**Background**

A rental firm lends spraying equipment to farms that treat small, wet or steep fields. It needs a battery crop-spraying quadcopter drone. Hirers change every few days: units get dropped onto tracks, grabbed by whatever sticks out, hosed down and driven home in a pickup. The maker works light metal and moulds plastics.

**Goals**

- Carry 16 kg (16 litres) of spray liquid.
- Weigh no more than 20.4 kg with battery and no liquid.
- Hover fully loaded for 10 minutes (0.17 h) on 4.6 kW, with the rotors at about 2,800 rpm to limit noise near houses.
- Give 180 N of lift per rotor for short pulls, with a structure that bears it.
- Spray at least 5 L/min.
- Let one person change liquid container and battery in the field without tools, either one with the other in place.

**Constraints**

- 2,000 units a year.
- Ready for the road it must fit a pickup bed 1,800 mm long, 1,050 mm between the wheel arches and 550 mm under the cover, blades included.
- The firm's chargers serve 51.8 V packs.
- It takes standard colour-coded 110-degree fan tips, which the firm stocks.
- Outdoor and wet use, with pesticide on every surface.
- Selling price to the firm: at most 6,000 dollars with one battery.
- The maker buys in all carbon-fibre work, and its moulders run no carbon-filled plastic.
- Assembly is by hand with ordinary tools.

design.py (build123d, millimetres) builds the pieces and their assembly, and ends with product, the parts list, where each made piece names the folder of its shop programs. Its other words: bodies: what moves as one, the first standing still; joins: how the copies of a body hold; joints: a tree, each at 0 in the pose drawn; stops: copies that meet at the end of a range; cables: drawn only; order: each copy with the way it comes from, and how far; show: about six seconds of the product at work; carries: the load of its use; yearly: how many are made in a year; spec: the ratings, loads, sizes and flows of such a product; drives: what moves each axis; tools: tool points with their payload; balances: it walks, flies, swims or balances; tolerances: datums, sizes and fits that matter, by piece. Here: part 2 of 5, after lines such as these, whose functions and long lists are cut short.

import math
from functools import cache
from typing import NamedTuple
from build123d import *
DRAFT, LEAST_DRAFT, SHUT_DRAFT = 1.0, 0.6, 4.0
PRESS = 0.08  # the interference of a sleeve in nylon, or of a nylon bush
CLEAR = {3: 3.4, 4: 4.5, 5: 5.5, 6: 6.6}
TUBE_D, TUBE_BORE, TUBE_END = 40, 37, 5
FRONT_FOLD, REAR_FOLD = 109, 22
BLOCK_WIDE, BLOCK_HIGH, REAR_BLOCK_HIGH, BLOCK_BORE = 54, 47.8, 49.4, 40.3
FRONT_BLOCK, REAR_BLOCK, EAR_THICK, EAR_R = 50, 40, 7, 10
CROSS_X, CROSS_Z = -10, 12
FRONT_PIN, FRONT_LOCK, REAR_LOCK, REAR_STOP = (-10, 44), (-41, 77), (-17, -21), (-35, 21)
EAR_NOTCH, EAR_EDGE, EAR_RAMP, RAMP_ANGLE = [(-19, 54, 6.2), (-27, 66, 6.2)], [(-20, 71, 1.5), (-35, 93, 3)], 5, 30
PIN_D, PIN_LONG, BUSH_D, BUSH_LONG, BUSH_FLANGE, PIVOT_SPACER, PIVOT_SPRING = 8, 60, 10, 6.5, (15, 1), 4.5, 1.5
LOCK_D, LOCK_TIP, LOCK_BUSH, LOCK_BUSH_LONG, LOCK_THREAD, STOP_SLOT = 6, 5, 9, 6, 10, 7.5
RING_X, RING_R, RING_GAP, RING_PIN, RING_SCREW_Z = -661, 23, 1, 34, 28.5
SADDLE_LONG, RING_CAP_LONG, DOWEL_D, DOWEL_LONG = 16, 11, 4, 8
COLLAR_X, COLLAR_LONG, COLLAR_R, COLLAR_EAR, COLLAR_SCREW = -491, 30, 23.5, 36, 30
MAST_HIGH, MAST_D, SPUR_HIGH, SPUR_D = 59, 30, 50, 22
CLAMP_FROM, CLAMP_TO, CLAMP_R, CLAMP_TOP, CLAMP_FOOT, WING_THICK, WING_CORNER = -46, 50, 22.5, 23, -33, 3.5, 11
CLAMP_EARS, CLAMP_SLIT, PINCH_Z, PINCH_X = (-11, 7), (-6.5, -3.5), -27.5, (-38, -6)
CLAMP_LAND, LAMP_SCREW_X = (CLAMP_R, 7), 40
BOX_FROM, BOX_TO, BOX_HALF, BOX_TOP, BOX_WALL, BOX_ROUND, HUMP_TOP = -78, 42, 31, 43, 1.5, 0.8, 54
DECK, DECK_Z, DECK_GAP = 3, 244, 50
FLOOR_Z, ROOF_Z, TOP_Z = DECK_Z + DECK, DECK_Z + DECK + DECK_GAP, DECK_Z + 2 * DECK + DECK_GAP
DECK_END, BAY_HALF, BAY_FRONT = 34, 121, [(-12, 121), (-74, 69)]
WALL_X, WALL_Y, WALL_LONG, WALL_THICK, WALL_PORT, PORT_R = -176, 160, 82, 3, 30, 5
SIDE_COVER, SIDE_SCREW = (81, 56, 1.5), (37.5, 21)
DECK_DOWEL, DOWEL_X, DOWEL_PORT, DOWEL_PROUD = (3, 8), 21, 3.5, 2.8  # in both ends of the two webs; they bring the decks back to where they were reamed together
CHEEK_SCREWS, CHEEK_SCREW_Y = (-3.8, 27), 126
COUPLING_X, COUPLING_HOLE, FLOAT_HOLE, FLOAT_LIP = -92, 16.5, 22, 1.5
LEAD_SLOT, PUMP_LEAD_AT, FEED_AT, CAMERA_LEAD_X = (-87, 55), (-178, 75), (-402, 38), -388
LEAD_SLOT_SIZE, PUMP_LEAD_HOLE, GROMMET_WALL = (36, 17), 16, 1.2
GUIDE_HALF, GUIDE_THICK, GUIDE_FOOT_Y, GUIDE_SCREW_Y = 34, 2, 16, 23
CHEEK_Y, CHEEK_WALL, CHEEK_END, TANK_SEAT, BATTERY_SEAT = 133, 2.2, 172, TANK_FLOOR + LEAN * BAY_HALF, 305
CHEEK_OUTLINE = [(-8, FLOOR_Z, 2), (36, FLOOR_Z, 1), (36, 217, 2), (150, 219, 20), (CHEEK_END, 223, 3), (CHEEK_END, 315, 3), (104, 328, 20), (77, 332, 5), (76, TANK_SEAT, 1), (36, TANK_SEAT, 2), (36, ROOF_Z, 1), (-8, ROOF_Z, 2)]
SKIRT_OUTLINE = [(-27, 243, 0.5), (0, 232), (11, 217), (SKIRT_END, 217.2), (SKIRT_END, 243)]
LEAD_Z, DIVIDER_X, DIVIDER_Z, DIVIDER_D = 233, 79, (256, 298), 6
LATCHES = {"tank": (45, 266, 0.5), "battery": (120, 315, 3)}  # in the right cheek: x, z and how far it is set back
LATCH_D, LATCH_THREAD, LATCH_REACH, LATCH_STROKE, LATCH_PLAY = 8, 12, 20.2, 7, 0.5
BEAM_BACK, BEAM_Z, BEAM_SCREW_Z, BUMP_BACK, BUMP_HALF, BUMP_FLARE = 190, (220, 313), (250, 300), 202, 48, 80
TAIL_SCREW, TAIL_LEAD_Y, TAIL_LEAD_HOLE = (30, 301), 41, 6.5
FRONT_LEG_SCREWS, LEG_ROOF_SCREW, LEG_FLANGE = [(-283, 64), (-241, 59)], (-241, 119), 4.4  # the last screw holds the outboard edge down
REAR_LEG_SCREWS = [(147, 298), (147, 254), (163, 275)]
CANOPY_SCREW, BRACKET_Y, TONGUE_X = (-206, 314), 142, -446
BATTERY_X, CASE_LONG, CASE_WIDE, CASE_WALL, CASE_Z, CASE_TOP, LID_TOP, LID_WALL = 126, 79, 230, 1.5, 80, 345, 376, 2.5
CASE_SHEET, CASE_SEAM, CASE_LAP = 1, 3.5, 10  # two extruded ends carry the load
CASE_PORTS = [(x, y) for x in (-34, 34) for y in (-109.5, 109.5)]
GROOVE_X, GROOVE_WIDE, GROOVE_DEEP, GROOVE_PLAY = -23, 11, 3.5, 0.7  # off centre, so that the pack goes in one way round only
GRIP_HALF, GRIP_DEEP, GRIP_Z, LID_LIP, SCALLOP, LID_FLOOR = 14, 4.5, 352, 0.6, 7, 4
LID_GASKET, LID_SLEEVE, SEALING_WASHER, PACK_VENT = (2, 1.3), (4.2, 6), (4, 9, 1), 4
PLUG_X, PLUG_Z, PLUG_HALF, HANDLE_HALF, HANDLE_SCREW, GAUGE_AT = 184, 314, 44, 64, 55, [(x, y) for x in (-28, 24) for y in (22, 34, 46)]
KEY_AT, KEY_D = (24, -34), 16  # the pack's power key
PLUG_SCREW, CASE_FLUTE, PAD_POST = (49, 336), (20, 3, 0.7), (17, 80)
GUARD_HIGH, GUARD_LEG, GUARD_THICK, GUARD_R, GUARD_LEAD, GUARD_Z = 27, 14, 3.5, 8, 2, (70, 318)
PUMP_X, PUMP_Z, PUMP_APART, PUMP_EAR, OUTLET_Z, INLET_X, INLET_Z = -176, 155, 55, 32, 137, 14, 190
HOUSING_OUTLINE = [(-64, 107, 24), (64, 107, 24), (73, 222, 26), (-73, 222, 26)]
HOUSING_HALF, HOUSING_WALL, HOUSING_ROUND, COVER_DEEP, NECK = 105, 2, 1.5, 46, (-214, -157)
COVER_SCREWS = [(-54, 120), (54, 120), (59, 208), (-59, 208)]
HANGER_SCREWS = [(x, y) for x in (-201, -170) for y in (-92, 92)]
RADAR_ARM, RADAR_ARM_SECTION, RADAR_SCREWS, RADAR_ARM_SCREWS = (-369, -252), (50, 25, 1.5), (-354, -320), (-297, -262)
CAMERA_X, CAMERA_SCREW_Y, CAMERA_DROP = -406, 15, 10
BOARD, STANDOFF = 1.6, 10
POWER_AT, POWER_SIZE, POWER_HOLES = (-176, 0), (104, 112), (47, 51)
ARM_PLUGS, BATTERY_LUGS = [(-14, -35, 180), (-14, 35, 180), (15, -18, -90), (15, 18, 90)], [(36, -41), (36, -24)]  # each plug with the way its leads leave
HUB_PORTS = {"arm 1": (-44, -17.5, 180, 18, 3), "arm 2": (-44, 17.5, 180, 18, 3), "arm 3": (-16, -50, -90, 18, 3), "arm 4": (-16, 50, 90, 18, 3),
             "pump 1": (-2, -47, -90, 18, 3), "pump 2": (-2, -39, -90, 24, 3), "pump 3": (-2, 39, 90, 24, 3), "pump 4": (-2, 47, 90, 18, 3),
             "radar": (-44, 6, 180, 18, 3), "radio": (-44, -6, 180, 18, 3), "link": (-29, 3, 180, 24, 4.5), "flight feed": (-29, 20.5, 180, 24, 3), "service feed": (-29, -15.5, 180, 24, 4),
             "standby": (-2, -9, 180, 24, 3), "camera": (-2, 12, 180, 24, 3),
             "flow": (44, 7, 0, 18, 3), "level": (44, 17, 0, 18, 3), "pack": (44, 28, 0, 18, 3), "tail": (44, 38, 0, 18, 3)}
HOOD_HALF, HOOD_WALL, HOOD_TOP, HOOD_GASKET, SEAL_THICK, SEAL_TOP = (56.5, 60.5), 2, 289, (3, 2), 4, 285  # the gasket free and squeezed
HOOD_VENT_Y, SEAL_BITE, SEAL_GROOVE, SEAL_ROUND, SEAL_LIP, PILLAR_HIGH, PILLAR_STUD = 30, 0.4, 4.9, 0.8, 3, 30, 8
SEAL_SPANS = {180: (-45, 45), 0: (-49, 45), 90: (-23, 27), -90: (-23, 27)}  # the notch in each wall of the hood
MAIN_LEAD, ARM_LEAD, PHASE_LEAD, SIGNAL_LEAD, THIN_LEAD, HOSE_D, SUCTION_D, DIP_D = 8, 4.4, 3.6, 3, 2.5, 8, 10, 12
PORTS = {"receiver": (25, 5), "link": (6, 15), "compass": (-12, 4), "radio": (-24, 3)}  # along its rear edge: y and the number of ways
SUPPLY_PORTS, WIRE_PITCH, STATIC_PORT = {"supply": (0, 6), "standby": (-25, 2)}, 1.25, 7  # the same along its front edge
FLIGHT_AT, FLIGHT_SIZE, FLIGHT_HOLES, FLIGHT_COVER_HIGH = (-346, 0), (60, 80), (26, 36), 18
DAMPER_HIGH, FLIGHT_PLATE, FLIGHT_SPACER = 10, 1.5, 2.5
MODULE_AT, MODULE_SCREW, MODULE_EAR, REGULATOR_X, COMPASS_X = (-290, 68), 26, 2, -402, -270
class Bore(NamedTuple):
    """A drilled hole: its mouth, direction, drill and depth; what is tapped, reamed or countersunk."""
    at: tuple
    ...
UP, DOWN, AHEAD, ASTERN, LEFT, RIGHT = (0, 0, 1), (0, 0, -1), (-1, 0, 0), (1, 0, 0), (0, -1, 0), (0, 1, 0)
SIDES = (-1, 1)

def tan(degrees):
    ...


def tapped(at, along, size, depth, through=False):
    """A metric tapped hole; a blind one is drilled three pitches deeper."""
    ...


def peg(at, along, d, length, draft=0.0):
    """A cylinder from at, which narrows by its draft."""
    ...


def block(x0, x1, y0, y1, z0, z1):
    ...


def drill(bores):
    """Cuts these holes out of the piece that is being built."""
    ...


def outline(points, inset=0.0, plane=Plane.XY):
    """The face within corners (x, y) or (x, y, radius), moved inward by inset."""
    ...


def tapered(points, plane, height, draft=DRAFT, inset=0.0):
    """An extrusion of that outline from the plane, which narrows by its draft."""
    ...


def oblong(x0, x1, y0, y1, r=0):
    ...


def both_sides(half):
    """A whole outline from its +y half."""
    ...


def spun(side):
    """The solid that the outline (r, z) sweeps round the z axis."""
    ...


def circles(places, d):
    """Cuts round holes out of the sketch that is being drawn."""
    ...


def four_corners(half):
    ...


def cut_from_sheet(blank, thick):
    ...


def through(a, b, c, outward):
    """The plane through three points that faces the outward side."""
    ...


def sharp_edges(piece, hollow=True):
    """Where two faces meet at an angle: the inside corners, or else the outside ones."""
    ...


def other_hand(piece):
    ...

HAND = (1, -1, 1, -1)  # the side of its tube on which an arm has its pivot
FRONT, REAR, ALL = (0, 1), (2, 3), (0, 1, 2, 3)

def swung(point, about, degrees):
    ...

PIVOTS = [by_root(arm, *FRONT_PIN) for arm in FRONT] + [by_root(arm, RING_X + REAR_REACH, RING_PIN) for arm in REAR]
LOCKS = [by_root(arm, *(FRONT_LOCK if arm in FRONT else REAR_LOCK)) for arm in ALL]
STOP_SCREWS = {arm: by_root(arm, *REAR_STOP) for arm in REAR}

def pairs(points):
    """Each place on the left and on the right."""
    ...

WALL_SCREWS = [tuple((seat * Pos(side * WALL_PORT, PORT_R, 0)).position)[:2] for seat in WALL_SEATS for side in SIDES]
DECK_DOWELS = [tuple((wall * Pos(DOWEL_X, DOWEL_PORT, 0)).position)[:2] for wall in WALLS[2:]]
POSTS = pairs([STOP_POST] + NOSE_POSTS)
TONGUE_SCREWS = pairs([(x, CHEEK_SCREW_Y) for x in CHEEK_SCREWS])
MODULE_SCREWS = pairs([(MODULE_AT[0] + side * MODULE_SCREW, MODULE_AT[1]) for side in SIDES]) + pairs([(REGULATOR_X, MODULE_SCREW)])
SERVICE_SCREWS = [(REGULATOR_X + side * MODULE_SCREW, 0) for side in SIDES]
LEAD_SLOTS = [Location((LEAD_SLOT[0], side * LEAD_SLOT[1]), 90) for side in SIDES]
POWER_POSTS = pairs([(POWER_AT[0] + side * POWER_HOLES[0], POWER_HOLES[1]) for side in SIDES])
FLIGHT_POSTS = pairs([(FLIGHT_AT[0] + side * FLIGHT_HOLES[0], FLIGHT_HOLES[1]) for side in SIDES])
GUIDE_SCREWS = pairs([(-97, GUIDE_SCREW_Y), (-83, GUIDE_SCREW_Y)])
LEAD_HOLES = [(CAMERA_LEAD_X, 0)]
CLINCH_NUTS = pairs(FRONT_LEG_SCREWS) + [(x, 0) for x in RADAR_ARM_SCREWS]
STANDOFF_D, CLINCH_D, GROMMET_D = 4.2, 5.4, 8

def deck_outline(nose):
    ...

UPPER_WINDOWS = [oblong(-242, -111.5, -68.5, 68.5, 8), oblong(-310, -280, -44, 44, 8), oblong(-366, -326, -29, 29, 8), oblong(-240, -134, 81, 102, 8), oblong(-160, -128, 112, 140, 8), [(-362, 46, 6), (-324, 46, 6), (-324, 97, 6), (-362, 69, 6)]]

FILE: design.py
LOWER_WINDOWS = [oblong(-156, -128, 76, 134, 8), oblong(-292, -244, 11, 44, 8), [(-362, 11, 6), (-302, 11, 6), (-302, 98, 6), (-362, 58, 6)], oblong(-396, -372, 11, 38, 6)]


def windows(outlines):
    """Those that lie to one side come on the other too."""
    others = [[(x, -y, r) for x, y, r in points] for points in outlines if points[0][1] > 0]
    return [outline(points) for points in outlines + others]


def deck_bores(upper):
    """Reamed for the dowels, and with a lead-in for the pivot bolts. The lower plate is tapped for plungers and front legs, the upper for modules and dampers."""
    reamed = [Bore((x, y, DECK), DOWN, PIN_D - 0.3, DECK + 3, ream=PIN_D, countersink=PIN_D + 0.6) for x, y in PIVOTS]
    reamed += [Bore((x, y, DECK), DOWN, DECK_DOWEL[0] - 0.2, DECK + 3, ream=DECK_DOWEL[0]) for x, y in DECK_DOWELS]
    if upper:
        return reamed + [tapped((x, y, DECK), DOWN, 3, DECK + 0.6, True) for x, y in MODULE_SCREWS + SERVICE_SCREWS + FLIGHT_POSTS]
    return reamed + [Bore((x, y, 0), UP, LOCK_THREAD - 0.75, DECK + 3, LOCK_THREAD, DECK + 1.5, 0.75) for x, y in LOCKS] + [tapped((x, y, 0), UP, 4, DECK + 0.6, True) for x, y in pairs([LEG_ROOF_SCREW])]


@cache
def deck_blank(upper):
    """A deck plate as the laser leaves it."""
    nose = [(TONGUE_X, 14, 4), (-420, 32, 10), (-388, 66, 12)] if upper else [(-424, 28, 10), (-384, 64, 12)]
    with BuildSketch() as plate:
        add(outline(deck_outline(nose)))
        with BuildSketch(mode=Mode.SUBTRACT):
            with Locations(*WALL_SCREWS, *POSTS, *TONGUE_SCREWS):
                Circle(CLEAR[4] / 2)
            if upper:
                for places, d in (([(COMPASS_X, 0)], CLEAR[4]), (GUIDE_SCREWS, 8), ([(COUPLING_X, 0)], 26), (pairs([FEED_AT]), GROMMET_D)):
                    with Locations(*places):
                        Circle(d / 2)
                add(windows(UPPER_WINDOWS))
                for arm in REAR:  # the head of each rear arm's stop screw runs in an arc
                    arc = [swung(STOP_SCREWS[arm], PIVOTS[arm], HAND[arm] * REAR_FOLD * share) for share in (0, 0.5, 1)]
                    SlotArc(Edge.make_three_point_arc(*arc), STOP_SLOT)
            else:
                screws = HANGER_SCREWS + GUIDE_SCREWS + pairs([(CAMERA_X, CAMERA_SCREW_Y)])
                for places, d in ((screws, CLEAR[4]), (CLINCH_NUTS, CLINCH_D), (POWER_POSTS, STANDOFF_D), ([(COUPLING_X, 0)], FLOAT_HOLE), (pairs([PUMP_LEAD_AT]), PUMP_LEAD_HOLE), (LEAD_HOLES, GROMMET_D)):
                    with Locations(*places):
                        Circle(d / 2)
                with Locations(*LEAD_SLOTS):
                    SlotOverall(*LEAD_SLOT_SIZE)
                add(windows(LOWER_WINDOWS))
    return plate.sketch


def deck_plate(upper):
    with BuildPart() as plate:
        extrude(deck_blank(upper), DECK, dir=UP)
        drill(deck_bores(upper))
    return plate.part


@cache
def make_lower_deck():
    return deck_plate(False)


@cache
def make_upper_deck():
    return deck_plate(True)


def wall_section():
    half = [(WALL_LONG / 2, 0, 1.4), (WALL_LONG / 2, WALL_THICK, 1.4), (WALL_PORT + PORT_R, WALL_THICK, 1), (WALL_PORT + PORT_R, 2 * PORT_R, 4), (WALL_PORT - PORT_R, 2 * PORT_R, 4), (WALL_PORT - PORT_R, WALL_THICK - 0.8, 2)]
    dowel_port = [(WALL_PORT - PORT_R, 2 * PORT_R, 2), (WALL_PORT - PORT_R, 2 * DOWEL_PORT, 0.8), (DOWEL_X - DOWEL_PORT, 2 * DOWEL_PORT, 3), (DOWEL_X - DOWEL_PORT, WALL_THICK - 0.8, 1.5)]
    return outline(half[:-2] + dowel_port + [(-x, y, r) for x, y, r in reversed(half)])


def wall_bores():
    return [tapped((side * WALL_PORT, PORT_R, z), way, 4, 10) for side in SIDES for z, way in ((0, UP), (DECK_GAP, DOWN))]


def wall_dowel_bores():
    d, long = DECK_DOWEL
    return [Bore((DOWEL_X, DOWEL_PORT, z), way, d - 0.2, long, ream=d - 0.02) for z, way in ((0, UP), (DECK_GAP, DOWN))]


def wall_cover_bores():
    return [tapped((x, 0, DECK_GAP / 2 + z), RIGHT, 3, WALL_THICK + 0.6, True) for x, z in four_corners(SIDE_SCREW)]


@cache
def make_deck_wall():
    """Its lip is what a folded front arm stops on."""
    with BuildPart() as wall:
        extrude(wall_section(), DECK_GAP, dir=UP)
        drill(wall_bores() + wall_dowel_bores() + wall_cover_bores())
    return wall.part


def side_cover_blank():
    with BuildSketch() as blank:
        RectangleRounded(*SIDE_COVER[:2], 2)
        circles(four_corners(SIDE_SCREW), CLEAR[3])
    return blank.sketch


@cache
def make_side_cover():
    """It keeps spray out of the seams between wall and decks."""
    return cut_from_sheet(side_cover_blank(), SIDE_COVER[2])


BRACKET_LEG, BRACKET_THICK, BRACKET_WIDE = 20, 4, 12


def bracket_bores():
    return [tapped((0, 0, CANOPY_SCREW[1] - TOP_Z), RIGHT, 4, BRACKET_THICK, True), Bore((0, WALL_Y - PORT_R - BRACKET_Y, 0), UP, CLEAR[4], BRACKET_THICK + 1)]


@cache
def make_canopy_bracket():
    """Takes a side screw of the canopy"""
    with BuildPart() as bracket:
        angle = [(0, 0), (BRACKET_LEG, 0), (BRACKET_LEG, BRACKET_THICK), (BRACKET_THICK, BRACKET_THICK), (BRACKET_THICK, BRACKET_LEG), (0, BRACKET_LEG)]
        extrude(outline(angle, plane=Plane.YZ), BRACKET_WIDE / 2, both=True)
        drill(bracket_bores())
    return bracket.part


GUIDE_BEND, GUIDE_WEB = 2, (-102, -75)
GUIDE_WING = [(-102, 236), (-86, 184, 6), (-76, 141, 1), (-71.5, 141, 1), (-71.5, 222, 10), (-75, 236)]
GUIDE_WINDOWS = [[(-95, 230, 1.5), (-88.5, 210, 1.5), (-79, 210, 1.5), (-79, 230, 1.5)], [(-87, 205, 1), (-82.5, 189, 1), (-79, 189, 1), (-79, 205, 1)]]


@cache
def make_left_tank_guide():
    """Two wings under the deck steady the front of the tank's column."""
    y, z, t = -GUIDE_HALF, DECK_Z, GUIDE_THICK
    angle = [(y, GUIDE_WING[0][1]), (y, z, GUIDE_BEND + t), (-GUIDE_FOOT_Y, z), (-GUIDE_FOOT_Y, z - t), (y + t, z - t, GUIDE_BEND), (y + t, GUIDE_WING[0][1])]
    with BuildPart() as guide:
        extrude(outline(angle, plane=Plane.YZ.offset(GUIDE_WEB[0])), GUIDE_WEB[1] - GUIDE_WEB[0], dir=ASTERN)
        add(tapered(GUIDE_WING, Plane.XZ.offset(-y), -t, 0))
        add([tapered(window, Plane.XZ.offset(-y), -t, 0) for window in GUIDE_WINDOWS], mode=Mode.SUBTRACT)
        add([peg((*at, z), DOWN, CLEAR[4], t) for at in GUIDE_SCREWS[::2]], mode=Mode.SUBTRACT)
    return guide.part


@cache
def make_right_tank_guide():
    return other_hand(make_left_tank_guide())


# ---------------------------------------------------------------- cradle

CHEEK_FACE, SKIRT_FACE = Plane.XZ.offset(BAY_HALF), Plane.XZ.offset(CHEEK_Y - 2.6)
CHEEK_DEEP = CHEEK_Y - BAY_HALF
FLARE = [(42, 220, 7), (130, 221, 7), (130, 240, 7), (42, 240, 7)]


@cache
def cheek_body(inset):
    with BuildPart() as body:
        add(tapered(CHEEK_OUTLINE, CHEEK_FACE.offset(-inset), CHEEK_DEEP, LEAST_DRAFT, inset))
        add(tapered(FLARE, Plane.XZ.offset(CHEEK_Y - CHEEK_WALL - 0.3), CHEEK_WALL + 5 - inset, 38, inset * 1.2 - 1))
    return body.part


def lead_notches():
    """Leads run along the foot of the cheek."""
    return [tapered(oblong(x - 5, x + 5, LEAD_Z - below, LEAD_Z + 9.4), CHEEK_FACE.offset(-1), CHEEK_DEEP - CHEEK_WALL + 0.6, SHUT_DRAFT) for x, below in ((36, 9.4), (CHEEK_END, 15))]


def tongue():
    """It guides the battery; its pointed top finds the groove from 5 mm off centre."""
    x, half, shoulder, root = BATTERY_X + GROOVE_X, GROOVE_WIDE / 2 + 0.3, 309, CHEEK_Y - CHEEK_WALL / 2
    tip = CASE_WIDE / 2 - GROOVE_DEEP + GROOVE_PLAY
    solid = tapered([(x - half, 245, 1.5), (x + half, 245, 1.5), (x + half, shoulder, 8), (x, 330, 1.2), (x - half, shoulder, 8)], Plane.XZ.offset(root), tip - root, 2)
    hollow = tapered([(x - 1.8, 248.4, 1), (x + 1.8, 248.4, 1), (x + 1.8, shoulder + 2, 1), (x - 1.8, shoulder + 2, 1)], Plane.XZ.offset(CHEEK_Y - CHEEK_WALL - 3), -20, -2)
    return solid.split(Plane((x, -tip, shoulder), z_dir=(0, 1, 0.1)), Keep.BOTTOM), hollow


def latch_bores():
    """Drilled through the right cheek's two bosses."""
    return [Bore((x, CHEEK_Y, z), LEFT, LATCH_THREAD - 1, CHEEK_DEEP + 3, LATCH_THREAD, CHEEK_DEEP + 1, 1) for x, z, _ in LATCHES.values()]


def cheek_bores():
    return ([tapped((x, -CHEEK_SCREW_Y, z), way, 4, 9) for x in CHEEK_SCREWS for z, way in ((FLOOR_Z, UP), (ROOF_Z, DOWN))]
            + [tapped((CHEEK_END, -CHEEK_SCREW_Y, z), AHEAD, 4, 9) for z in BEAM_SCREW_Z]
            + [tapped((x, -CHEEK_Y, z), RIGHT, 4, CHEEK_DEEP - 2, True) for x, z in REAR_LEG_SCREWS])


@cache
def cheek_casting():
    """The left side of the cradle."""
    floor, deep = Plane.XZ.offset(CHEEK_Y - CHEEK_WALL / 2), CHEEK_WALL / 2 - CHEEK_DEEP
    with BuildPart() as cheek:
        add(cheek_body(0))
        add(cheek_body(CHEEK_WALL), mode=Mode.SUBTRACT)
        lugs = [oblong(x - 3.8, x + 3.8, z0, z1) for x in CHEEK_SCREWS for z0, z1 in ((FLOOR_Z + 1, FLOOR_Z + 14), (ROOF_Z - 14, ROOF_Z - 1))]
        lugs += [oblong(CHEEK_END - 14, CHEEK_END - 1, z - 3.8, z + 3.8) for z in BEAM_SCREW_Z]
        add([tapered(lug, floor, deep, 2) for lug in lugs])
        ribs = [oblong(37, 160, 244, 246.4), oblong(-7, 140, 274, 276.4), oblong(58, 60.4, 245, TANK_SEAT - 1)]
        add([tapered(rib, floor, deep + 3, 2) for rib in ribs])
        add([peg((x, -CHEEK_Y + 1, z), RIGHT, 8.4, CHEEK_DEEP - 3, 2) for x, z in REAR_LEG_SCREWS])
        for z in DIVIDER_Z:
            add(peg((DIVIDER_X, -CHEEK_Y + 1, z), RIGHT, 11, CHEEK_DEEP - 1, 2) & cheek_body(CHEEK_WALL / 2))
            add(peg((DIVIDER_X, -BAY_HALF + 1, z), LEFT, DIVIDER_D + 0.5, 9, 1), mode=Mode.SUBTRACT)
        add(tapered(oblong(BATTERY_X - 14, BATTERY_X + 14, BATTERY_SEAT - 3.5, BATTERY_SEAT + 0.1), floor, deep - BAY_HALF + CASE_WIDE / 2 + 1, LEAST_DRAFT))
        for x, z, _ in LATCHES.values():
            boss = [(x - 8.5, z - 8.5, 8), (x + 8.5, z - 8.5, 8), (x + 8.5, z + 10), (x - 8.5, z + 10)]
            add(tapered(boss, floor, deep, 2) & cheek_body(CHEEK_WALL / 2))
            add(peg((x, -BAY_HALF + 1, z), LEFT, LATCH_THREAD - 2, CHEEK_DEEP + 1 - CHEEK_WALL, 2), mode=Mode.SUBTRACT)
        solid, hollow = tongue()
        add(solid)
        add(hollow, mode=Mode.SUBTRACT)
        add(tapered(SKIRT_OUTLINE, SKIRT_FACE, 2.4, 3))
        add(lead_notches(), mode=Mode.SUBTRACT)
    return cheek.part


@cache
def make_cheek():
    with BuildPart() as cheek:
        add(cheek_casting())
        drill(cheek_bores())
    return cheek.part


@cache
def make_right_cheek():
    with BuildPart() as cheek:
        add(make_cheek())
        mirror(about=Plane.XZ, mode=Mode.REPLACE)
        drill(latch_bores())
    return cheek.part


DIVIDER_LONG = 2 * (BAY_HALF + 7.7)


@cache
def make_divider():
    """Parts the tank's column from the battery"""
    with BuildPart() as rod:
        Cylinder(DIVIDER_D / 2, DIVIDER_LONG, rotation=(90, 0, 0))
    return rod.part


BEAM_FACE, BEAM_WALL, BUMP_ROUND = Plane.YZ.offset(CHEEK_END), 2.6, 0.4


@cache
def beam_body(inset):
    with BuildPart() as body:
        add(tapered(oblong(-CHEEK_Y, CHEEK_Y, *BEAM_Z, 4), BEAM_FACE.offset(-inset), BEAM_BACK - CHEEK_END, DRAFT, inset))
        add(tapered(oblong(-BUMP_HALF, BUMP_HALF, 262, BEAM_Z[1] - 0.5, 5), BEAM_FACE.offset(1), BUMP_BACK - CHEEK_END - 1 - inset, DRAFT, inset))
        flare = [outline(oblong(-half, half, 263 + step, BEAM_Z[1] - 1.5 - step, 4), inset, Plane.YZ.offset(x - inset)) for half, x, step in ((BUMP_FLARE, BEAM_BACK - 1, 0), (BUMP_HALF - 2, BUMP_BACK - 4, 0.3))]
        add(Solid.make_loft([face.outer_wire() for face in flare], ruled=True))
    return body.part


def socket_window():
    return tapered(oblong(-37, 37, 300, 325), BEAM_FACE.offset(-1), BUMP_BACK - CHEEK_END - BEAM_WALL + 0.6, SHUT_DRAFT, -1.5)


BEAM_SCREWS = [(side * CHEEK_SCREW_Y, z) for z in BEAM_SCREW_Z for side in SIDES]


def beam_counterbores(grow=0.0):
    return [peg((CHEEK_END + 4 - grow, y, z), ASTERN, 7.8 + 2 * grow, BEAM_BACK - CHEEK_END, -DRAFT) for y, z in BEAM_SCREWS]


@cache
def make_tail_beam():
    with BuildPart() as beam:
        add(beam_body(0))
        fillet(sharp_edges(beam.part), BUMP_ROUND)
        add(beam_body(BEAM_WALL), mode=Mode.SUBTRACT)
        fillet(sharp_edges(beam.part), BEAM_WALL / 2)
        for y, z in BEAM_SCREWS:  # each boss runs into the wall beside it
            to_wall = Plane((BEAM_BACK - 1, y, z), x_dir=(0, y, 0), z_dir=AHEAD)
            add(tapered(oblong(-6.1, 14, -6.1, 6.1, 6), to_wall, BEAM_BACK - CHEEK_END - 1) & beam_body(BEAM_WALL / 3))
        for y in (-84, 84):  # ribs
            add(tapered(oblong(y - 1, y + 1, 246, BEAM_Z[1] - 1.5), Plane.YZ.offset(BEAM_BACK - 1), -10, DRAFT))
        fillet(sharp_edges(beam.part), BEAM_WALL / 4)
        add([socket_window(), *beam_counterbores()], mode=Mode.SUBTRACT)
        add([peg((CHEEK_END, y, z), ASTERN, CLEAR[4] + 0.3, 5) for y, z in BEAM_SCREWS], mode=Mode.SUBTRACT)
        add([peg((BUMP_BACK, y, TAIL_SCREW[1]), AHEAD, d, BEAM_WALL + 1) for y, d in ((-TAIL_SCREW[0], CLEAR[4] + 0.3), (TAIL_SCREW[0], CLEAR[4] + 0.3), (TAIL_LEAD_Y, TAIL_LEAD_HOLE))], mode=Mode.SUBTRACT)
    return beam.part


# ---------------------------------------------------------------- battery (x = 0 in its middle)

CASE_END = CASE_TOP - LID_GASKET[1]
CASE_HIGH = CASE_END - CASE_Z


def case_plan():
    """The cradle's tongues run in the two grooves."""
    x, y = CASE_LONG / 2, CASE_WIDE / 2
    groove = [(GROOVE_X + side * GROOVE_WIDE / 2, y - down * GROOVE_DEEP, 0.5) for side, down in ((1, 0), (1, 1), (-1, 1), (-1, 0))]
    at, wide, deep = CASE_FLUTE
    flute = [(at + wide / 2, y), (at, y - deep), (at - wide / 2, y)]
    return outline(both_sides([(x, y, 3), *flute, *groove, (-x, y, 3)]))

def case_end_section():
    """The right end of the case, with a screw port in each corner; turned over, it is the left one."""
    x, y, port, (flute, wide, deep) = CASE_LONG / 2, CASE_WIDE / 2, 9.2, CASE_FLUTE
    lip, inside, rail = x - CASE_SHEET - CASE_WALL, y - CASE_WALL, GROOVE_X + GROOVE_WIDE / 2 + CASE_WALL
    wall = [(flute + wide, inside), (flute, inside - deep), (flute - wide, inside), (rail, inside, 0.5), (rail, inside - GROOVE_DEEP, 1.5)]
    room = [(lip, y - port, 1), (x - port, y - port, 3.7), (x - port, inside, 1), *wall, (port - x, inside - GROOVE_DEEP, 1), (port - x, y - port, 2), (-lip, y - port, 1)]
    with BuildSketch() as section:
        add(case_plan())
        add(outline(both_sides(room)), mode=Mode.SUBTRACT)
        with Locations((-x, 0), (x, 0)):
            Rectangle(2 * CASE_SHEET, CASE_WIDE - 2 * CASE_SEAM, mode=Mode.SUBTRACT)
        split(bisect_by=Plane.XZ.offset(CASE_SEAM + CASE_LAP - y), keep=Keep.BOTTOM)
    return section.sketch


def case_end_bores():
    return [tapped((x, y, z), way, 4, 10) for x, y in CASE_PORTS if y > 0 for z, way in ((0, UP), (CASE_HIGH, DOWN))]


@cache
def make_case_end():
    with BuildPart() as end:
        extrude(case_end_section(), CASE_HIGH, dir=UP)
        drill(case_end_bores())
    return end.part


def case_side_blank():
    with BuildSketch() as blank:
        Rectangle(CASE_WIDE - 2 * CASE_SEAM - 0.2, CASE_HIGH)
    return blank.sketch


@cache
def make_case_side():
    return cut_from_sheet(case_side_blank(), CASE_SHEET)


BASE_THICK = 3


def battery_base_blank():
    with BuildSketch() as blank:
        add(case_plan())
        circles(CASE_PORTS, CLEAR[4])
    return blank.sketch


@cache
def make_battery_base():
    with BuildPart() as base:
        extrude(battery_base_blank(), BASE_THICK, dir=UP)
    return base.part


def lid_gasket_blank():
    """It lies on the whole of the case's wall, and bridges the tops of the two grooves."""
    x, y, port = CASE_LONG / 2, CASE_WIDE / 2, 11.5
    with BuildSketch() as blank:
        RectangleRounded(CASE_LONG, CASE_WIDE, 3)
        add(outline(both_sides([(x - 4, y - port, 1), (x - port, y - port, 3), (x - port, y - 7, 1), (port - x, y - 7, 1), (port - x, y - port, 3), (4 - x, y - port, 1)])), mode=Mode.SUBTRACT)
        circles(CASE_PORTS, LID_SLEEVE[1])
    return blank.sketch


@cache
def make_lid_gasket():
    return cut_from_sheet(lid_gasket_blank(), LID_GASKET[0])


LID_FACE = Plane.XY.offset(CASE_TOP)
NOSE_END, LID_RIM, LID_ROUND, RECESS_ROUND = PLUG_X + 10 - BATTERY_X, LID_WALL * 1.3, 1, 0.4


def lid_plan():
    """The rim stands on the case's wall all round, and follows it behind both grooves."""
    x, y = CASE_LONG / 2 + LID_LIP, CASE_WIDE / 2 + LID_LIP
    notch = [(GROOVE_X + side * (GROOVE_WIDE / 2 - LID_LIP), y - down * GROOVE_DEEP) for side, down in ((1, 0), (1, 1), (-1, 1), (-1, 0))]
    return both_sides([(NOSE_END, PLUG_HALF, 5), (x, PLUG_HALF, 1), (x, y, 3.6), *notch, (-x, y, 3.6)])


def lid_scallops(inset):
    """Each corner is hollowed out for its screw."""
    foot = CASE_TOP + LID_FLOOR if not inset else CASE_TOP - LID_WALL - 1
    corners = [(math.copysign(1, x), math.copysign(1, y), abs(x) - SCALLOP, abs(y) - SCALLOP) for x, y in CASE_PORTS]
    return [tapered(oblong(i * x, i * (x + 30), k * y, k * (y + 30), SCALLOP), Plane.XY.offset(foot), 40, -DRAFT, -inset * 0.9) for i, k, x, y in corners]


@cache
def lid_body(inset):
    with BuildPart() as body:
        add(tapered(lid_plan(), LID_FACE.offset(-inset), LID_TOP - CASE_TOP, DRAFT, inset * LID_RIM / LID_WALL))
        split(bisect_by=Plane((NOSE_END, 0, LID_TOP - 8), z_dir=(1, 0, 2.5)).offset(-inset), keep=Keep.BOTTOM)
        for side in SIDES:  # a recess for the fingers at each end
            mouth = oblong(-2 * GRIP_HALF, 2 * GRIP_HALF, side * (CASE_WIDE / 2 + LID_LIP - GRIP_DEEP), side * CASE_WIDE)
            cup = tapered([(-GRIP_HALF, GRIP_Z, 12), (GRIP_HALF, GRIP_Z, 12), (GRIP_HALF + 0.7, GRIP_Z + 40), (-GRIP_HALF - 0.7, GRIP_Z + 40)], Plane.XZ, -side * CASE_WIDE, 0, -inset)
            if inset:  # inside, its wall runs on behind the groove
                cup += block(-CASE_LONG, 1 - GRIP_HALF, 0, side * CASE_WIDE, CASE_TOP - 5, LID_TOP)
            add(cup & tapered(mouth, Plane.XY.offset(CASE_TOP - 5), 50, -DRAFT, -inset), mode=Mode.SUBTRACT)
        add(lid_scallops(inset), mode=Mode.SUBTRACT)
    return body.part


def lid_cores(grow=0.0):
    """The wall is cored out between each groove and the recess beside it"""
    y = CASE_WIDE / 2
    return [tapered(oblong(-GRIP_HALF - 2.2, 1.5 - GRIP_HALF, side * (y - 15), side * (y - 2.2), 1.5), LID_FACE, GRIP_Z + 4.5 - CASE_TOP + grow, DRAFT, -grow) for side in SIDES]


def lid_bores():
    """The latch's bolt enters the right lug; two screws hold the plug."""
    x, z, _ = LATCHES["battery"]
    return [Bore((x - BATTERY_X, BAY_HALF, z), LEFT, LATCH_D + 2 * LATCH_PLAY, 7)] + [Bore((PLUG_SCREW[0], side * PLUG_HALF, PLUG_SCREW[1]), (0, -side, 0), CLEAR[3], 4) for side in SIDES]


@cache
def lid_moulding():
    x, y = CASE_LONG / 2, CASE_WIDE / 2
    with BuildPart() as lid:
        add(lid_body(0))
        fillet(sharp_edges(lid.part), RECESS_ROUND)
        add(lid_body(LID_WALL), mode=Mode.SUBTRACT)
        fillet(sharp_edges(lid.part), LID_ROUND)
        add([core.fillet(LID_ROUND, core.edges().group_by(Axis.Z)[-1]) for core in lid_cores()], mode=Mode.SUBTRACT)
        hood = [(x + 0.4, PLUG_HALF), (NOSE_END, PLUG_HALF, 5), (NOSE_END, -PLUG_HALF, 5), (x + 0.4, -PLUG_HALF)]
        inner = [(x + 0.4, 3.1 - PLUG_HALF), (NOSE_END - 3.1, 3.1 - PLUG_HALF, 2), (NOSE_END - 3.1, PLUG_HALF - 3.1, 2), (x + 0.4, PLUG_HALF - 3.1)]
        add(tapered(hood + inner, LID_FACE, PLUG_Z - CASE_TOP, LEAST_DRAFT))
        for side in SIDES:  # the two lugs carry the pack on the cradle's ledges
            add(tapered([(side * y, CASE_TOP), (side * (y + 4.5), CASE_TOP), (side * y, GRIP_Z - 1)], Plane.YZ.offset(-16), 32, 0))
            add(tapered(oblong(-17, 17, side * (y + 0.3), side * (y + 4.5)), LID_FACE, BATTERY_SEAT - CASE_TOP, LEAST_DRAFT))
            add(tapered(oblong(-27, 27, side * (y + 0.3), side * (y + 1.8)), LID_FACE, -12, LEAST_DRAFT))
        for a, b in pairs([PAD_POST]):  # two posts press on the cells' top pads
            add(spun([(5.8, LID_TOP - 1), (8.2, LID_TOP - 1), (7.9, CASE_TOP + 1), (6.1, CASE_TOP + 1)]).moved(Pos(a, b)))
            fillet(lid.edges(Select.NEW), LID_WALL / 4)
        add([peg((a, b, CASE_TOP), UP, LID_SLEEVE[1] - PRESS * 0.6, LID_FLOOR) for a, b in CASE_PORTS] + [peg((0, 0, LID_TOP), DOWN, PACK_VENT, LID_WALL)], mode=Mode.SUBTRACT)
        add([peg((0, side * HANDLE_SCREW, LID_TOP), DOWN, CLEAR[4] + 0.3, LID_WALL) for side in SIDES], mode=Mode.SUBTRACT)
        add([peg((*at, LID_TOP), DOWN, 4, LID_WALL - 1.2, 10) for at in GAUGE_AT], mode=Mode.SUBTRACT)  # the charge lamps shine through these dimples
        add(peg((*KEY_AT, LID_TOP), DOWN, 5, LID_WALL), mode=Mode.SUBTRACT)  # for the key's lead
    return lid.part


@cache
def make_battery_lid():
    with BuildPart() as lid:
        add(lid_moulding())
        drill(lid_bores())
    return lid.part


@cache
def make_corner_guard():
    """The origin is the corner of the case that it hugs. Its sloping foot leads the pack into the cradle, and its sloping top catches on nothing as the pack lifts."""
    t, leg = GUARD_THICK, GUARD_THICK - GUARD_LEG
    with BuildPart() as guard:
        extrude(outline([(leg, 0), (0, 0, 3), (0, leg), (t, leg, 1), (t, t, GUARD_R), (leg, t, 1)]), GUARD_HIGH, dir=UP)
        for z, way in ((0, 1), (GUARD_HIGH, -1)):
            add(tapered(oblong(-40, t, -40, t, GUARD_R), Plane.XY.offset(z), way * GUARD_HIGH, -26.5, GUARD_LEAD), mode=Mode.INTERSECT)
    return guard.part


# ---------------------------------------------------------------- pump housing (x = 0 in its middle)

NECK_OUTLINE = oblong(NECK[0] - PUMP_X, NECK[1] - PUMP_X, 205, DECK_Z + 3)
BULKHEAD, COVER_ROD, COVER_SPIGOT, OUTLET_COLLAR = 3, 6, 3, 1
ROD_HALF = HOUSING_HALF - COVER_SPIGOT - 0.15  # the covers' rims bear first
PUMP_BOLTS = [(side * PUMP_APART / 2, PUMP_Z + k * PUMP_EAR) for side in SIDES for k in SIDES]
SUCTION_Y, SUCTION_Z = 73, 187


def housing_bores():
    return ([Bore((x - PUMP_X, y, DECK_Z), DOWN, CLEAR[4] + 0.3, 6) for x, y in HANGER_SCREWS]
            + [Bore((x - PUMP_X, y, DECK_Z), DOWN, 14, 28) for x, y in pairs([PUMP_LEAD_AT])]
            + [Bore((74, side * SUCTION_Y, SUCTION_Z), AHEAD, 20, 10) for side in SIDES]
            + [Bore((0, side * (HOUSING_HALF - 8), HOUSING_OUTLINE[0][1] - 1), UP, 4, 5) for side in SIDES])  # drains


@cache
def housing_moulding():
    """A tube across the aircraft with a wall in its middle."""
    start, long = Plane.XZ.offset(BULKHEAD / 2), HOUSING_HALF - BULKHEAD / 2
    with BuildPart() as housing:
        add(tapered(HOUSING_OUTLINE, Plane.XZ, HOUSING_HALF, LEAST_DRAFT, -1.1))
        add(tapered(NECK_OUTLINE, Plane.XZ, HOUSING_HALF, LEAST_DRAFT, -1.1))
        split(bisect_by=Plane.XY.offset(DECK_Z), keep=Keep.BOTTOM)
        add(tapered(HOUSING_OUTLINE, start, long + 1, -LEAST_DRAFT, HOUSING_WALL + 0.8), mode=Mode.SUBTRACT)
        add(tapered(oblong(NECK[0] - PUMP_X, NECK[1] - PUMP_X, 220, DECK_Z - 1, 4), start, long + 1, -LEAST_DRAFT, HOUSING_WALL + 0.8), mode=Mode.SUBTRACT)
        fillet(sharp_edges(housing.part), HOUSING_ROUND)
        add([peg((x, 0, z), LEFT, COVER_ROD + 0.3, BULKHEAD + HOUSING_ROUND) for x, z in COVER_SCREWS], mode=Mode.SUBTRACT)
        add([peg((x, 0, z), LEFT, CLEAR[4] + 0.3, BULKHEAD) for x, z in PUMP_BOLTS], mode=Mode.SUBTRACT)
        mirror(about=Plane.XZ)
    return housing.part


@cache
def make_pump_housing():
    with BuildPart() as housing:
        add(housing_moulding())
        drill(housing_bores())
    return housing.part


def cover_rod_bores():
    return [tapped((0, side * ROD_HALF, 0), (0, -side, 0), 3, 9) for side in SIDES]


@cache
def make_cover_rod():
    """Four of them draw both covers onto the housing"""
    with BuildPart() as rod:
        Cylinder(COVER_ROD / 2, 2 * ROD_HALF, rotation=(90, 0, 0))
        drill(cover_rod_bores())
    return rod.part


@cache
def cover_body(inset):
    """The left cover; y = 0 is its rim."""
    with BuildPart() as body:
        rim, waist = (outline(HOUSING_OUTLINE, inset + step, Plane.XZ.offset(y)) for y, step in ((-inset, 0), (COVER_DEEP - 12 - inset / 3, 1.2)))
        face = outline(HOUSING_OUTLINE, inset * 0.7 + 11, Plane.XZ.offset(COVER_DEEP - inset))
        add(Solid.make_loft([f.outer_wire() for f in (rim, waist, face)], ruled=True))
    return body.part


def cover_counterbores(grow=0.0):
    return [peg((x, grow, z), LEFT, 6.2 + 2 * grow, COVER_DEEP, -LEAST_DRAFT) for x, z in COVER_SCREWS]


def cover_boss(x, z):
    to_corner = Plane((x, 0, z), x_dir=(math.copysign(1, x), 0, math.copysign(1, z - PUMP_Z)), z_dir=LEFT)
    return tapered(oblong(-5.2, 18, -5.2, 5.2, 4.8), to_corner.offset(-COVER_SPIGOT), COVER_DEEP + COVER_SPIGOT, -LEAST_DRAFT)


@cache
def make_pump_cover():
    with BuildPart() as cover:
        add(cover_body(0))
        add(cover_body(HOUSING_WALL), mode=Mode.SUBTRACT)
        fillet(sharp_edges(cover.part), HOUSING_WALL)
        add([cover_boss(x, z) & (cover_body(HOUSING_WALL / 2) & block(-99, 99, 0, -99, 0, 300)) for x, z in COVER_SCREWS])
        fillet(sharp_edges(cover.part), HOUSING_WALL / 2)
        for x, z in COVER_SCREWS:
            add(cover_boss(x, z) & tapered(HOUSING_OUTLINE, Plane.XZ, -COVER_SPIGOT, 3, HOUSING_WALL))  # its end centres the cover in the housing
            add(peg((x, COVER_SPIGOT, z), LEFT, CLEAR[3] + 0.1, 4), mode=Mode.SUBTRACT)
        add(cover_counterbores(), mode=Mode.SUBTRACT)
        for side in SIDES:  # a collar round each outlet
            add(peg((side * PUMP_APART / 2, -COVER_DEEP, OUTLET_Z), LEFT, 23, OUTLET_COLLAR, 30))
            add(peg((side * PUMP_APART / 2, -COVER_DEEP - OUTLET_COLLAR, OUTLET_Z), RIGHT, 16, HOUSING_WALL + OUTLET_COLLAR), mode=Mode.SUBTRACT)
    return cover.part


def radar_arm_bores():
    """Each screw clamps one wall, and its head passes through the other."""
    _, high, wall = RADAR_ARM_SECTION
    return [Bore((x, 0, z), way, d, wall + 1) for xs, sizes in ((RADAR_SCREWS, (8.5, CLEAR[4])), (RADAR_ARM_SCREWS, (CLEAR[4], 8.5))) for x in xs for z, way, d in zip((0, -high), (DOWN, UP), sizes)]


@cache
def make_radar_arm():
    wide, high, wall = RADAR_ARM_SECTION
    with BuildPart() as arm:
        with BuildSketch(Plane.YZ.offset(RADAR_ARM[0])), Locations((0, -high / 2)):
            Rectangle(wide, high)
            Rectangle(wide - 2 * wall, high - 2 * wall, mode=Mode.SUBTRACT)
        extrude(amount=RADAR_ARM[1] - RADAR_ARM[0])
        drill(radar_arm_bores())
    return arm.part


# ---------------------------------------------------------------- boards

PLUG_PITCH, PLUG_HOLE, PLUG_BODY, PLUG_HIGH, LUG_BODY, LUG_HIGH = 10.9, 4.5, (-5, 35, 21), 10, (13, 13), 10  # a mated right-angle XT90 (from, to, wide), and an M6 power terminal
PLUG_PINS = [(0, side * PLUG_PITCH / 2) for side in SIDES]
LUG_PINS, LUG_HOLE = [(3.4 * (i - 1.5), 3.4 * (k - 1.5)) for i in range(4) for k in range(4)], 1.85
PLUG_SEATS, LUG_SEATS = [Location((x, y), turn) for x, y, turn in ARM_PLUGS], [Location(at) for at in BATTERY_LUGS]
HUB_TOP, HOOD_RIM = DECK_Z + STANDOFF + BOARD, FLOOR_Z + HOOD_GASKET[1]
# Every lead that leaves the power board, as in HUB_PORTS
HUB_LEADS = HUB_PORTS | {f"main {k + 1}": (x + 14, y, 0, LUG_HIGH, MAIN_LEAD) for k, (x, y) in enumerate(BATTERY_LUGS)}
HUB_LEADS |= {f"power {arm + 1} {side}": (*tuple((at * Pos(PLUG_BODY[1], side * PLUG_PITCH / 2)).position)[:2], ARM_PLUGS[arm][2], PLUG_HIGH / 2, ARM_LEAD) for arm, at in enumerate(PLUG_SEATS) for side in SIDES}


def board(size, holes, *more):
    with BuildPart() as bare:
        with BuildSketch():
            RectangleRounded(*size, 3)
            for places, d in ((four_corners(holes), 3.2), *more):
                circles(places, d)
        extrude(amount=BOARD)
    return bare.part


@cache
def make_power_board():
    plugs, lugs = ([tuple((at * Pos(*pin)).position)[:2] for at in places for pin in pins] for places, pins in ((PLUG_SEATS, PLUG_PINS), (LUG_SEATS, LUG_PINS)))
    return board(POWER_SIZE, POWER_HOLES, (plugs, PLUG_HOLE), (lugs, LUG_HOLE))


@cache
def make_flight_board():
    return board(FLIGHT_SIZE, FLIGHT_HOLES)


def hood_plan(grow=0.0):
    x, y = (half + grow for half in HOOD_HALF)
    return oblong(-x, x, -y, y, 6 + grow)


def hood_body(inset):
    body = tapered(hood_plan(), Plane.XY.offset(HOOD_RIM - inset), HOOD_TOP - HOOD_RIM, LEAST_DRAFT, inset)
    return body.fillet(1.5 * HOOD_WALL - inset, body.edges().group_by(Axis.Z)[-1])


def seal_plane(way):
    """In the wall that faces this way: its x runs along the wall, its y upward, its z through the seal."""
    along_x = way in (90, -90)
    middle = (HOOD_HALF[along_x] + SEAL_GROOVE / 2) * (1 if way in (0, 90) else -1)
    return Plane.XZ.offset(-middle - SEAL_THICK / 2) if along_x else Plane.YZ.offset(middle - SEAL_THICK / 2)


def notch_outline(way, grow=0.0, below=0.0):
    (start, end), lean = SEAL_SPANS[way], (SEAL_TOP - HOOD_RIM + below) * tan(SHUT_DRAFT)
    return [(start - grow - lean, HOOD_RIM - below), (end + grow + lean, HOOD_RIM - below), (end + grow, SEAL_TOP + grow, 3), (start - grow, SEAL_TOP + grow, 3)]


def seal_cowl(way, grow, inner, outer, lean=LEAST_DRAFT):
    """Its outline lies this far outside a seal's pocket, and its two faces this far outside the foot of the hood's wall."""
    plane, out, wall = seal_plane(way), Vector(ASTERN).rotate(Axis.Z, way), HOOD_HALF[way in (90, -90)]
    cowl = tapered(notch_outline(way, grow, below=float(grow <= 0)), plane.offset(-10), SEAL_THICK + 20, 0)
    for side, at in ((-1, inner), (1, outer)):
        cowl = cowl.split(Plane(out * (wall + at) + Vector(0, 0, HOOD_RIM), z_dir=out * side + Vector(UP) * tan(lean if side > 0 else LEAST_DRAFT)), Keep.BOTTOM)
    return cowl


def hood_notches():
    """Each a groove for a seal's edge, and a smaller window for its leads."""
    return [seal_cowl(way, *sizes) for way in SEAL_SPANS for sizes in ((0, 0.05, SEAL_GROOVE), (-SEAL_LIP, -HOOD_WALL - 1, SEAL_GROOVE + 2 * HOOD_WALL, SHUT_DRAFT))]


@cache
def make_power_hood():
    """It shuts the power board in against the lower deck. Four funnels find the pillars that hold the board."""
    top = HUB_TOP + PILLAR_HIGH
    with BuildPart() as hood:
        add([hood_body(0)] + [seal_cowl(way, HOOD_WALL, -1.5, SEAL_GROOVE + 1.6) for way in SEAL_SPANS])
        add([hood_body(HOOD_WALL), *hood_notches()], mode=Mode.SUBTRACT)
        fillet(sharp_edges(hood.part), SEAL_ROUND)
        with Locations(*four_corners(POWER_HOLES)):
            add(spun([(0, top), (3.3, top), (4.4, top - 3), (5.2, top - 3), (5.4, HOOD_TOP - 1), (0, HOOD_TOP - 1)]))
        fillet(hood.edges(Select.NEW), HOOD_WALL / 4)
        add([peg((x, y, top), UP, CLEAR[3] + 0.2, HOOD_TOP - top) for x, y in four_corners(POWER_HOLES)] + [peg((0, HOOD_VENT_Y, HOOD_TOP), DOWN, 4, HOOD_WALL)], mode=Mode.SUBTRACT)
    return hood.part


def hood_gasket_blank():
    with BuildSketch() as blank:
        add(outline(hood_plan(SEAL_GROOVE - 0.3)))
        add(outline(hood_plan(-HOOD_WALL - 2)), mode=Mode.SUBTRACT)
    return blank.sketch


@cache
def make_hood_gasket():
    return cut_from_sheet(hood_gasket_blank(), HOOD_GASKET[0])


def seal_blank(way):
    """It is slipped over the leads once they are plugged in, and only the hood's groove holds it, so that it comes away before a plug is pulled. Its holes are slit to the edge"""
    with BuildSketch() as blank:
        add(outline(notch_outline(way, SEAL_BITE)))
        for x, y, heading, high, d in HUB_LEADS.values():
            if heading == way:
                circles([(x if way == 90 else y, HUB_TOP + high)], d)
    return blank.sketch


@cache
def make_lead_seal(way):
    return cut_from_sheet(seal_blank(way), SEAL_THICK)


FLIGHT_WALL, TURRET_D, TURRET_TOP, FLIGHT_HALF = 1.8, 52, 37, (FLIGHT_SIZE[0] / 2 + 5.6, FLIGHT_SIZE[1] / 2 + 2.6)
FLIGHT_Z = TOP_Z + DAMPER_HIGH + FLIGHT_PLATE + FLIGHT_SPACER


def flight_plate_blank():
    with BuildSketch() as blank:
        RectangleRounded(2 * FLIGHT_HALF[0], 2 * FLIGHT_HALF[1], 5)
        circles(four_corners(FLIGHT_HOLES), CLEAR[3])
    return blank.sketch


@cache
def make_flight_plate():
    """The floor of the flight controller. With it, 130 g ride on four dampers, at 20 Hz."""
    return cut_from_sheet(flight_plate_blank(), FLIGHT_PLATE)


def flight_cover_body(inset):
    x, y = FLIGHT_HALF
    r, top = TURRET_D / 2 - inset, TURRET_TOP - inset
    with BuildPart() as body:
        add(tapered(oblong(-x, x, -y, y, 5), Plane.XY.offset(-4 - inset), FLIGHT_COVER_HIGH, DRAFT, inset))
        fillet(body.edges().group_by(Axis.Z)[-1], 1.5 * FLIGHT_WALL - inset)
        add(spun([(0, 10), (r, 10), (r - (top - 10) * tan(DRAFT), top, 4 - inset), (0, top)]))
        fillet(body.edges(Select.NEW), FLIGHT_WALL / 2 + inset)
    return body.part


def flight_cover_windows():
    """A notch for each plug, so wide that all its wires leave straight; sealant closes it and the rim."""
    notches = [(side, y, wires * WIRE_PITCH / 2 + 1.8) for side, ports in ((-1, SUPPLY_PORTS), (1, PORTS)) for y, wires in ports.values()]
    return [tapered(oblong(side * 31, side * 40, y - half, y + half), Plane.XY.offset(-5), 9.6, SHUT_DRAFT) for side, y, half in notches]


def flight_counterbores(grow=0.0):
    return [peg((x, y, 2.4 - grow), UP, 6.2 + 2 * grow, 14, -DRAFT) for x, y in four_corners(FLIGHT_HOLES)]


@cache
def make_flight_cover():
    """z = 0 is the top of the board that it clamps. The barometer breathes through a membrane on the turret, in the still air under the canopy."""
    with BuildPart() as cover:
        add(flight_cover_body(0))
        add(flight_cover_body(FLIGHT_WALL), mode=Mode.SUBTRACT)
        for x, y in four_corners(FLIGHT_HOLES):  # each boss runs into the wall beside it
            to_wall = Plane((x, y, 0), x_dir=(0, y, 0), z_dir=UP)
            add(tapered(oblong(-4.9, 12, -4.9, 4.9, 4.8), to_wall, FLIGHT_COVER_HIGH, -DRAFT) & flight_cover_body(FLIGHT_WALL / 3))
        fillet(sharp_edges(cover.part), FLIGHT_WALL / 4)
        add(flight_cover_windows() + flight_counterbores(), mode=Mode.SUBTRACT)
        add([peg((x, y, 0), UP, CLEAR[3] + 0.2, 3) for x, y in four_corners(FLIGHT_HOLES)] + [peg((0, 0, TURRET_TOP), DOWN, STATIC_PORT, FLIGHT_WALL)], mode=Mode.SUBTRACT)
    return cover.part


# ---------------------------------------------------------------- arm roots (x = 0 at a block's mouth)

def block_section(ears):
    """As extruded, with stock for facing both sides."""
    y, z = BLOCK_WIDE / 2, (BLOCK_HIGH if ears else REAR_BLOCK_HIGH) / 2 + 0.5
    reach, under = EAR_EDGE[1][1] + 1, BLOCK_HIGH / 2 - EAR_THICK
    side = [(y, under, 2), (reach, under, 0.5), (reach, z, 0.5)] if ears else [(y, z, 1)]
    with BuildSketch() as section:
        add(outline(both_sides(side + [(-y, z, 1)])))
        Circle(BLOCK_BORE / 2, mode=Mode.SUBTRACT)
    return section.sketch


def cross_bores(side):
    """Two bolts cross block and tube; their heads lie on this side."""
    y = BLOCK_WIDE / 2
    return ([Bore((CROSS_X, side * y, z), (0, -side, 0), CLEAR[4], y) for z in (-CROSS_Z, CROSS_Z)]
            + [tapped((CROSS_X, -side * y, z), (0, side, 0), 4, 14, True) for z in (-CROSS_Z, CROSS_Z)])


def front_block_seats():
    """Through both ears, for the pivot's bushes and the lock's; the left and the right arm take the same block."""
    return [Bore((*at, BLOCK_HIGH / 2), DOWN, d - 0.3, BLOCK_HIGH + 2.5, ream=d) for at, d in ((FRONT_PIN, BUSH_D), (FRONT_LOCK, LOCK_BUSH))]


def front_block_bores():
    return cross_bores(1)


def rear_block_bores():
    """In both faces, since the left and the right arm take the same block. The lock's pin stays on the face through the whole fold."""
    faces = [(side * REAR_BLOCK_HIGH / 2, (0, 0, -side)) for side in SIDES]
    return cross_bores(-1) + [Bore((*REAR_LOCK, z), way, LOCK_BUSH - 0.3, LOCK_BUSH_LONG + 1, ream=LOCK_BUSH) for z, way in faces] + [tapped((*REAR_STOP, z), way, 4, 10) for z, way in faces]


def ear_outline():
    """Round about the pivot, notched for the deck wall's port, and reaching out to the lock."""
    x, y = FRONT_PIN
    return [(x + EAR_R, y - 4), (x + EAR_R, y + EAR_R, EAR_R), *EAR_NOTCH, *EAR_EDGE, (-FRONT_BLOCK - 3, 81)]


def ramp_line():
    """The ends of the ramp's foot, along the edge that meets the lock's pin."""
    start, end = (Vector(x, y) for x, y, _ in EAR_EDGE)
    way = (end - start).normalized()
    return start - way * 8, end + way * 12


def ear_ramp(side):
    """What is milled off an ear, so that the opening arm presses the pin down."""
    (start, end), run = ramp_line(), EAR_RAMP / tan(RAMP_ANGLE)
    section = [(-run, side * BLOCK_HIGH / 2), (0, side * (BLOCK_HIGH / 2 - EAR_RAMP)), (0.5, side * (BLOCK_HIGH / 2 - EAR_RAMP)), (0.5, side * BLOCK_HIGH / 2)]
    return tapered(section, Plane(end, x_dir=(end - start).cross(Vector(UP)), z_dir=start - end), (end - start).length, 0)


@cache
def make_front_root_block():
    with BuildPart() as root:
        extrude(Plane.YZ * block_section(True), FRONT_BLOCK, dir=AHEAD)
        extrude(outline(ear_outline() + [(-FRONT_BLOCK - 3, -BLOCK_WIDE), (0, -BLOCK_WIDE)]), BLOCK_HIGH / 2, both=True, mode=Mode.INTERSECT)
        add([ear_ramp(side) for side in SIDES], mode=Mode.SUBTRACT)
        drill(front_block_seats() + front_block_bores())
    return root.part


@cache
def make_rear_root_block():
    with BuildPart() as root:
        extrude(Plane.YZ * block_section(False), REAR_BLOCK, dir=AHEAD)
        Box(2 * REAR_BLOCK, BLOCK_WIDE, REAR_BLOCK_HIGH, mode=Mode.INTERSECT)
        drill(rear_block_bores())
    return root.part


RING_FLANGE, RING_FILLET = 7.5, 3.1


def ring_section(saddle):
    """Half a ring on the +y side of the tube. The saddle has two links that reach to the pivot."""
    z, ear = BLOCK_HIGH / 2, RING_SCREW_Z + 4.5
    with BuildSketch() as section:
        Circle(RING_R)
        add(outline(oblong(0, RING_GAP / 2 + RING_FLANGE, -ear, ear, 1)))
        if saddle:
            add(outline(both_sides([(19, z - EAR_THICK - 9, 2), (25, z - EAR_THICK, 5), (RING_PIN + 8, z - EAR_THICK, 0.5), (RING_PIN + 8, z, 0.5), (3, z)])))
        Circle(TUBE_D / 2, mode=Mode.SUBTRACT)
        split(bisect_by=Plane.YZ.offset(RING_GAP / 2))
        inside = lambda v: abs(math.hypot(v.X, v.Y) - RING_R) < 0.01 or math.dist((v.X, abs(v.Y)), (RING_GAP / 2 + RING_FLANGE, z)) < 0.01
        fillet(section.vertices().filter_by(inside), RING_FILLET)
    return section.sketch


def saddle_bores():
    """The dowel in the middle sets the saddle on its tube, along it and round it."""
    return ([tapped((0, RING_GAP / 2, side * RING_SCREW_Z), RIGHT, 4, RING_FLANGE, True) for side in SIDES]
            + [Bore((0, RING_PIN, BLOCK_HIGH / 2), DOWN, BUSH_D - 0.3, BLOCK_HIGH + 4, ream=BUSH_D, countersink=BUSH_D + 0.6), Bore((0, TUBE_D / 2 - 1, 0), RIGHT, DOWEL_D - 0.2, 7, ream=DOWEL_D - 0.02)])


def ring_cap_bores():
    return [Bore((0, RING_GAP / 2, side * RING_SCREW_Z), RIGHT, CLEAR[4], RING_FLANGE + 1) for side in SIDES]


@cache
def make_pivot_saddle():
    with BuildPart() as saddle:
        extrude(Plane.YZ * ring_section(True), SADDLE_LONG / 2, both=True)
        drill(saddle_bores())
    return saddle.part


@cache
def make_ring_cap():
    with BuildPart() as cap:
        extrude(Plane.YZ * ring_section(False), RING_CAP_LONG / 2, both=True)
        drill(ring_cap_bores())
    return cap.part


COLLAR_GAP, COLLAR_EAR_THICK, COLLAR_WALL, COLLAR_ROUND = 0.5, 4, 2.6, 0.5


def collar_cone(high, d, inset):
    """The mast of a collar, which rises from the saddle."""
    return spun([(0, 10), (COLLAR_LONG / 2 + 1.5 - inset, 10), (d / 2 - inset, high - inset * 1.3, 2), (0, high - inset * 1.3)])


def collar(high, d, stud):
    with BuildPart() as half:
        Cylinder(COLLAR_R, 2 * COLLAR_LONG, rotation=(0, 90, 0))
        add(tapered(oblong(-COLLAR_LONG, COLLAR_LONG, -COLLAR_EAR - 2, COLLAR_EAR + 2), Plane.XY, COLLAR_GAP + COLLAR_EAR_THICK))
        for side in SIDES:  # webs from the ears up to the mast
            web = tapered(oblong(side * 5.5, side * 8.2, -COLLAR_EAR - 2, COLLAR_EAR + 2), Plane.XY, high - 14, LEAST_DRAFT)
            for way in SIDES:
                web = web.split(through((0, way * COLLAR_EAR, 5), (1, way * COLLAR_EAR, 5), (0, way * (d / 2 - 6), high - 14), UP), Keep.BOTTOM)
            add(web)
        add(tapered([(x, y, 6) for x, y in both_sides([(COLLAR_LONG / 2, COLLAR_EAR), (-COLLAR_LONG / 2, COLLAR_EAR)])], Plane.XY.offset(COLLAR_GAP), high, DRAFT), mode=Mode.INTERSECT)
        add(collar_cone(high, d, 0))
        add(collar_cone(high, d, COLLAR_WALL), mode=Mode.SUBTRACT)
        Cylinder(TUBE_D / 2, 3 * COLLAR_LONG, rotation=(0, 90, 0), mode=Mode.SUBTRACT)
        fillet(sharp_edges(half.part).filter_by_position(Axis.X, -12, 12), COLLAR_ROUND)
        add([peg((0, side * COLLAR_SCREW, 0), UP, CLEAR[4] + 0.3, 6) for side in SIDES] + [peg((0, 0, high), DOWN, stud + 0.3, 6)], mode=Mode.SUBTRACT)
    return half.part


MAST_STUD, SPUR_STUD = 10, 6


@cache
def make_upper_collar():
    return collar(MAST_HIGH, MAST_D, MAST_STUD)


@cache
def make_lower_collar():
    return collar(SPUR_HIGH, SPUR_D, SPUR_STUD)

# ---------------------------------------------------------------- motor mount (in the arm's frame)

def clamp_section():
    """Extruded shut; the slit is milled."""
    with BuildSketch() as section:
        Circle(CLAMP_R)
        add(outline(oblong(-BOX_HALF, BOX_HALF, CLAMP_TOP - WING_THICK, CLAMP_TOP, 1)))
        add(outline(oblong(*CLAMP_EARS, CLAMP_FOOT, -15, 1)))
        RectangleRounded(2 * CLAMP_LAND[0], 2 * CLAMP_LAND[1], 1)
        Circle(TUBE_D / 2, mode=Mode.SUBTRACT)
    return section.sketch


def wing_corner(side):
    """The line along which a wing's outer corner is milled off."""
    return [(CLAMP_TO - WING_CORNER, side * BOX_HALF), (CLAMP_TO, side * (BOX_HALF - WING_CORNER))]
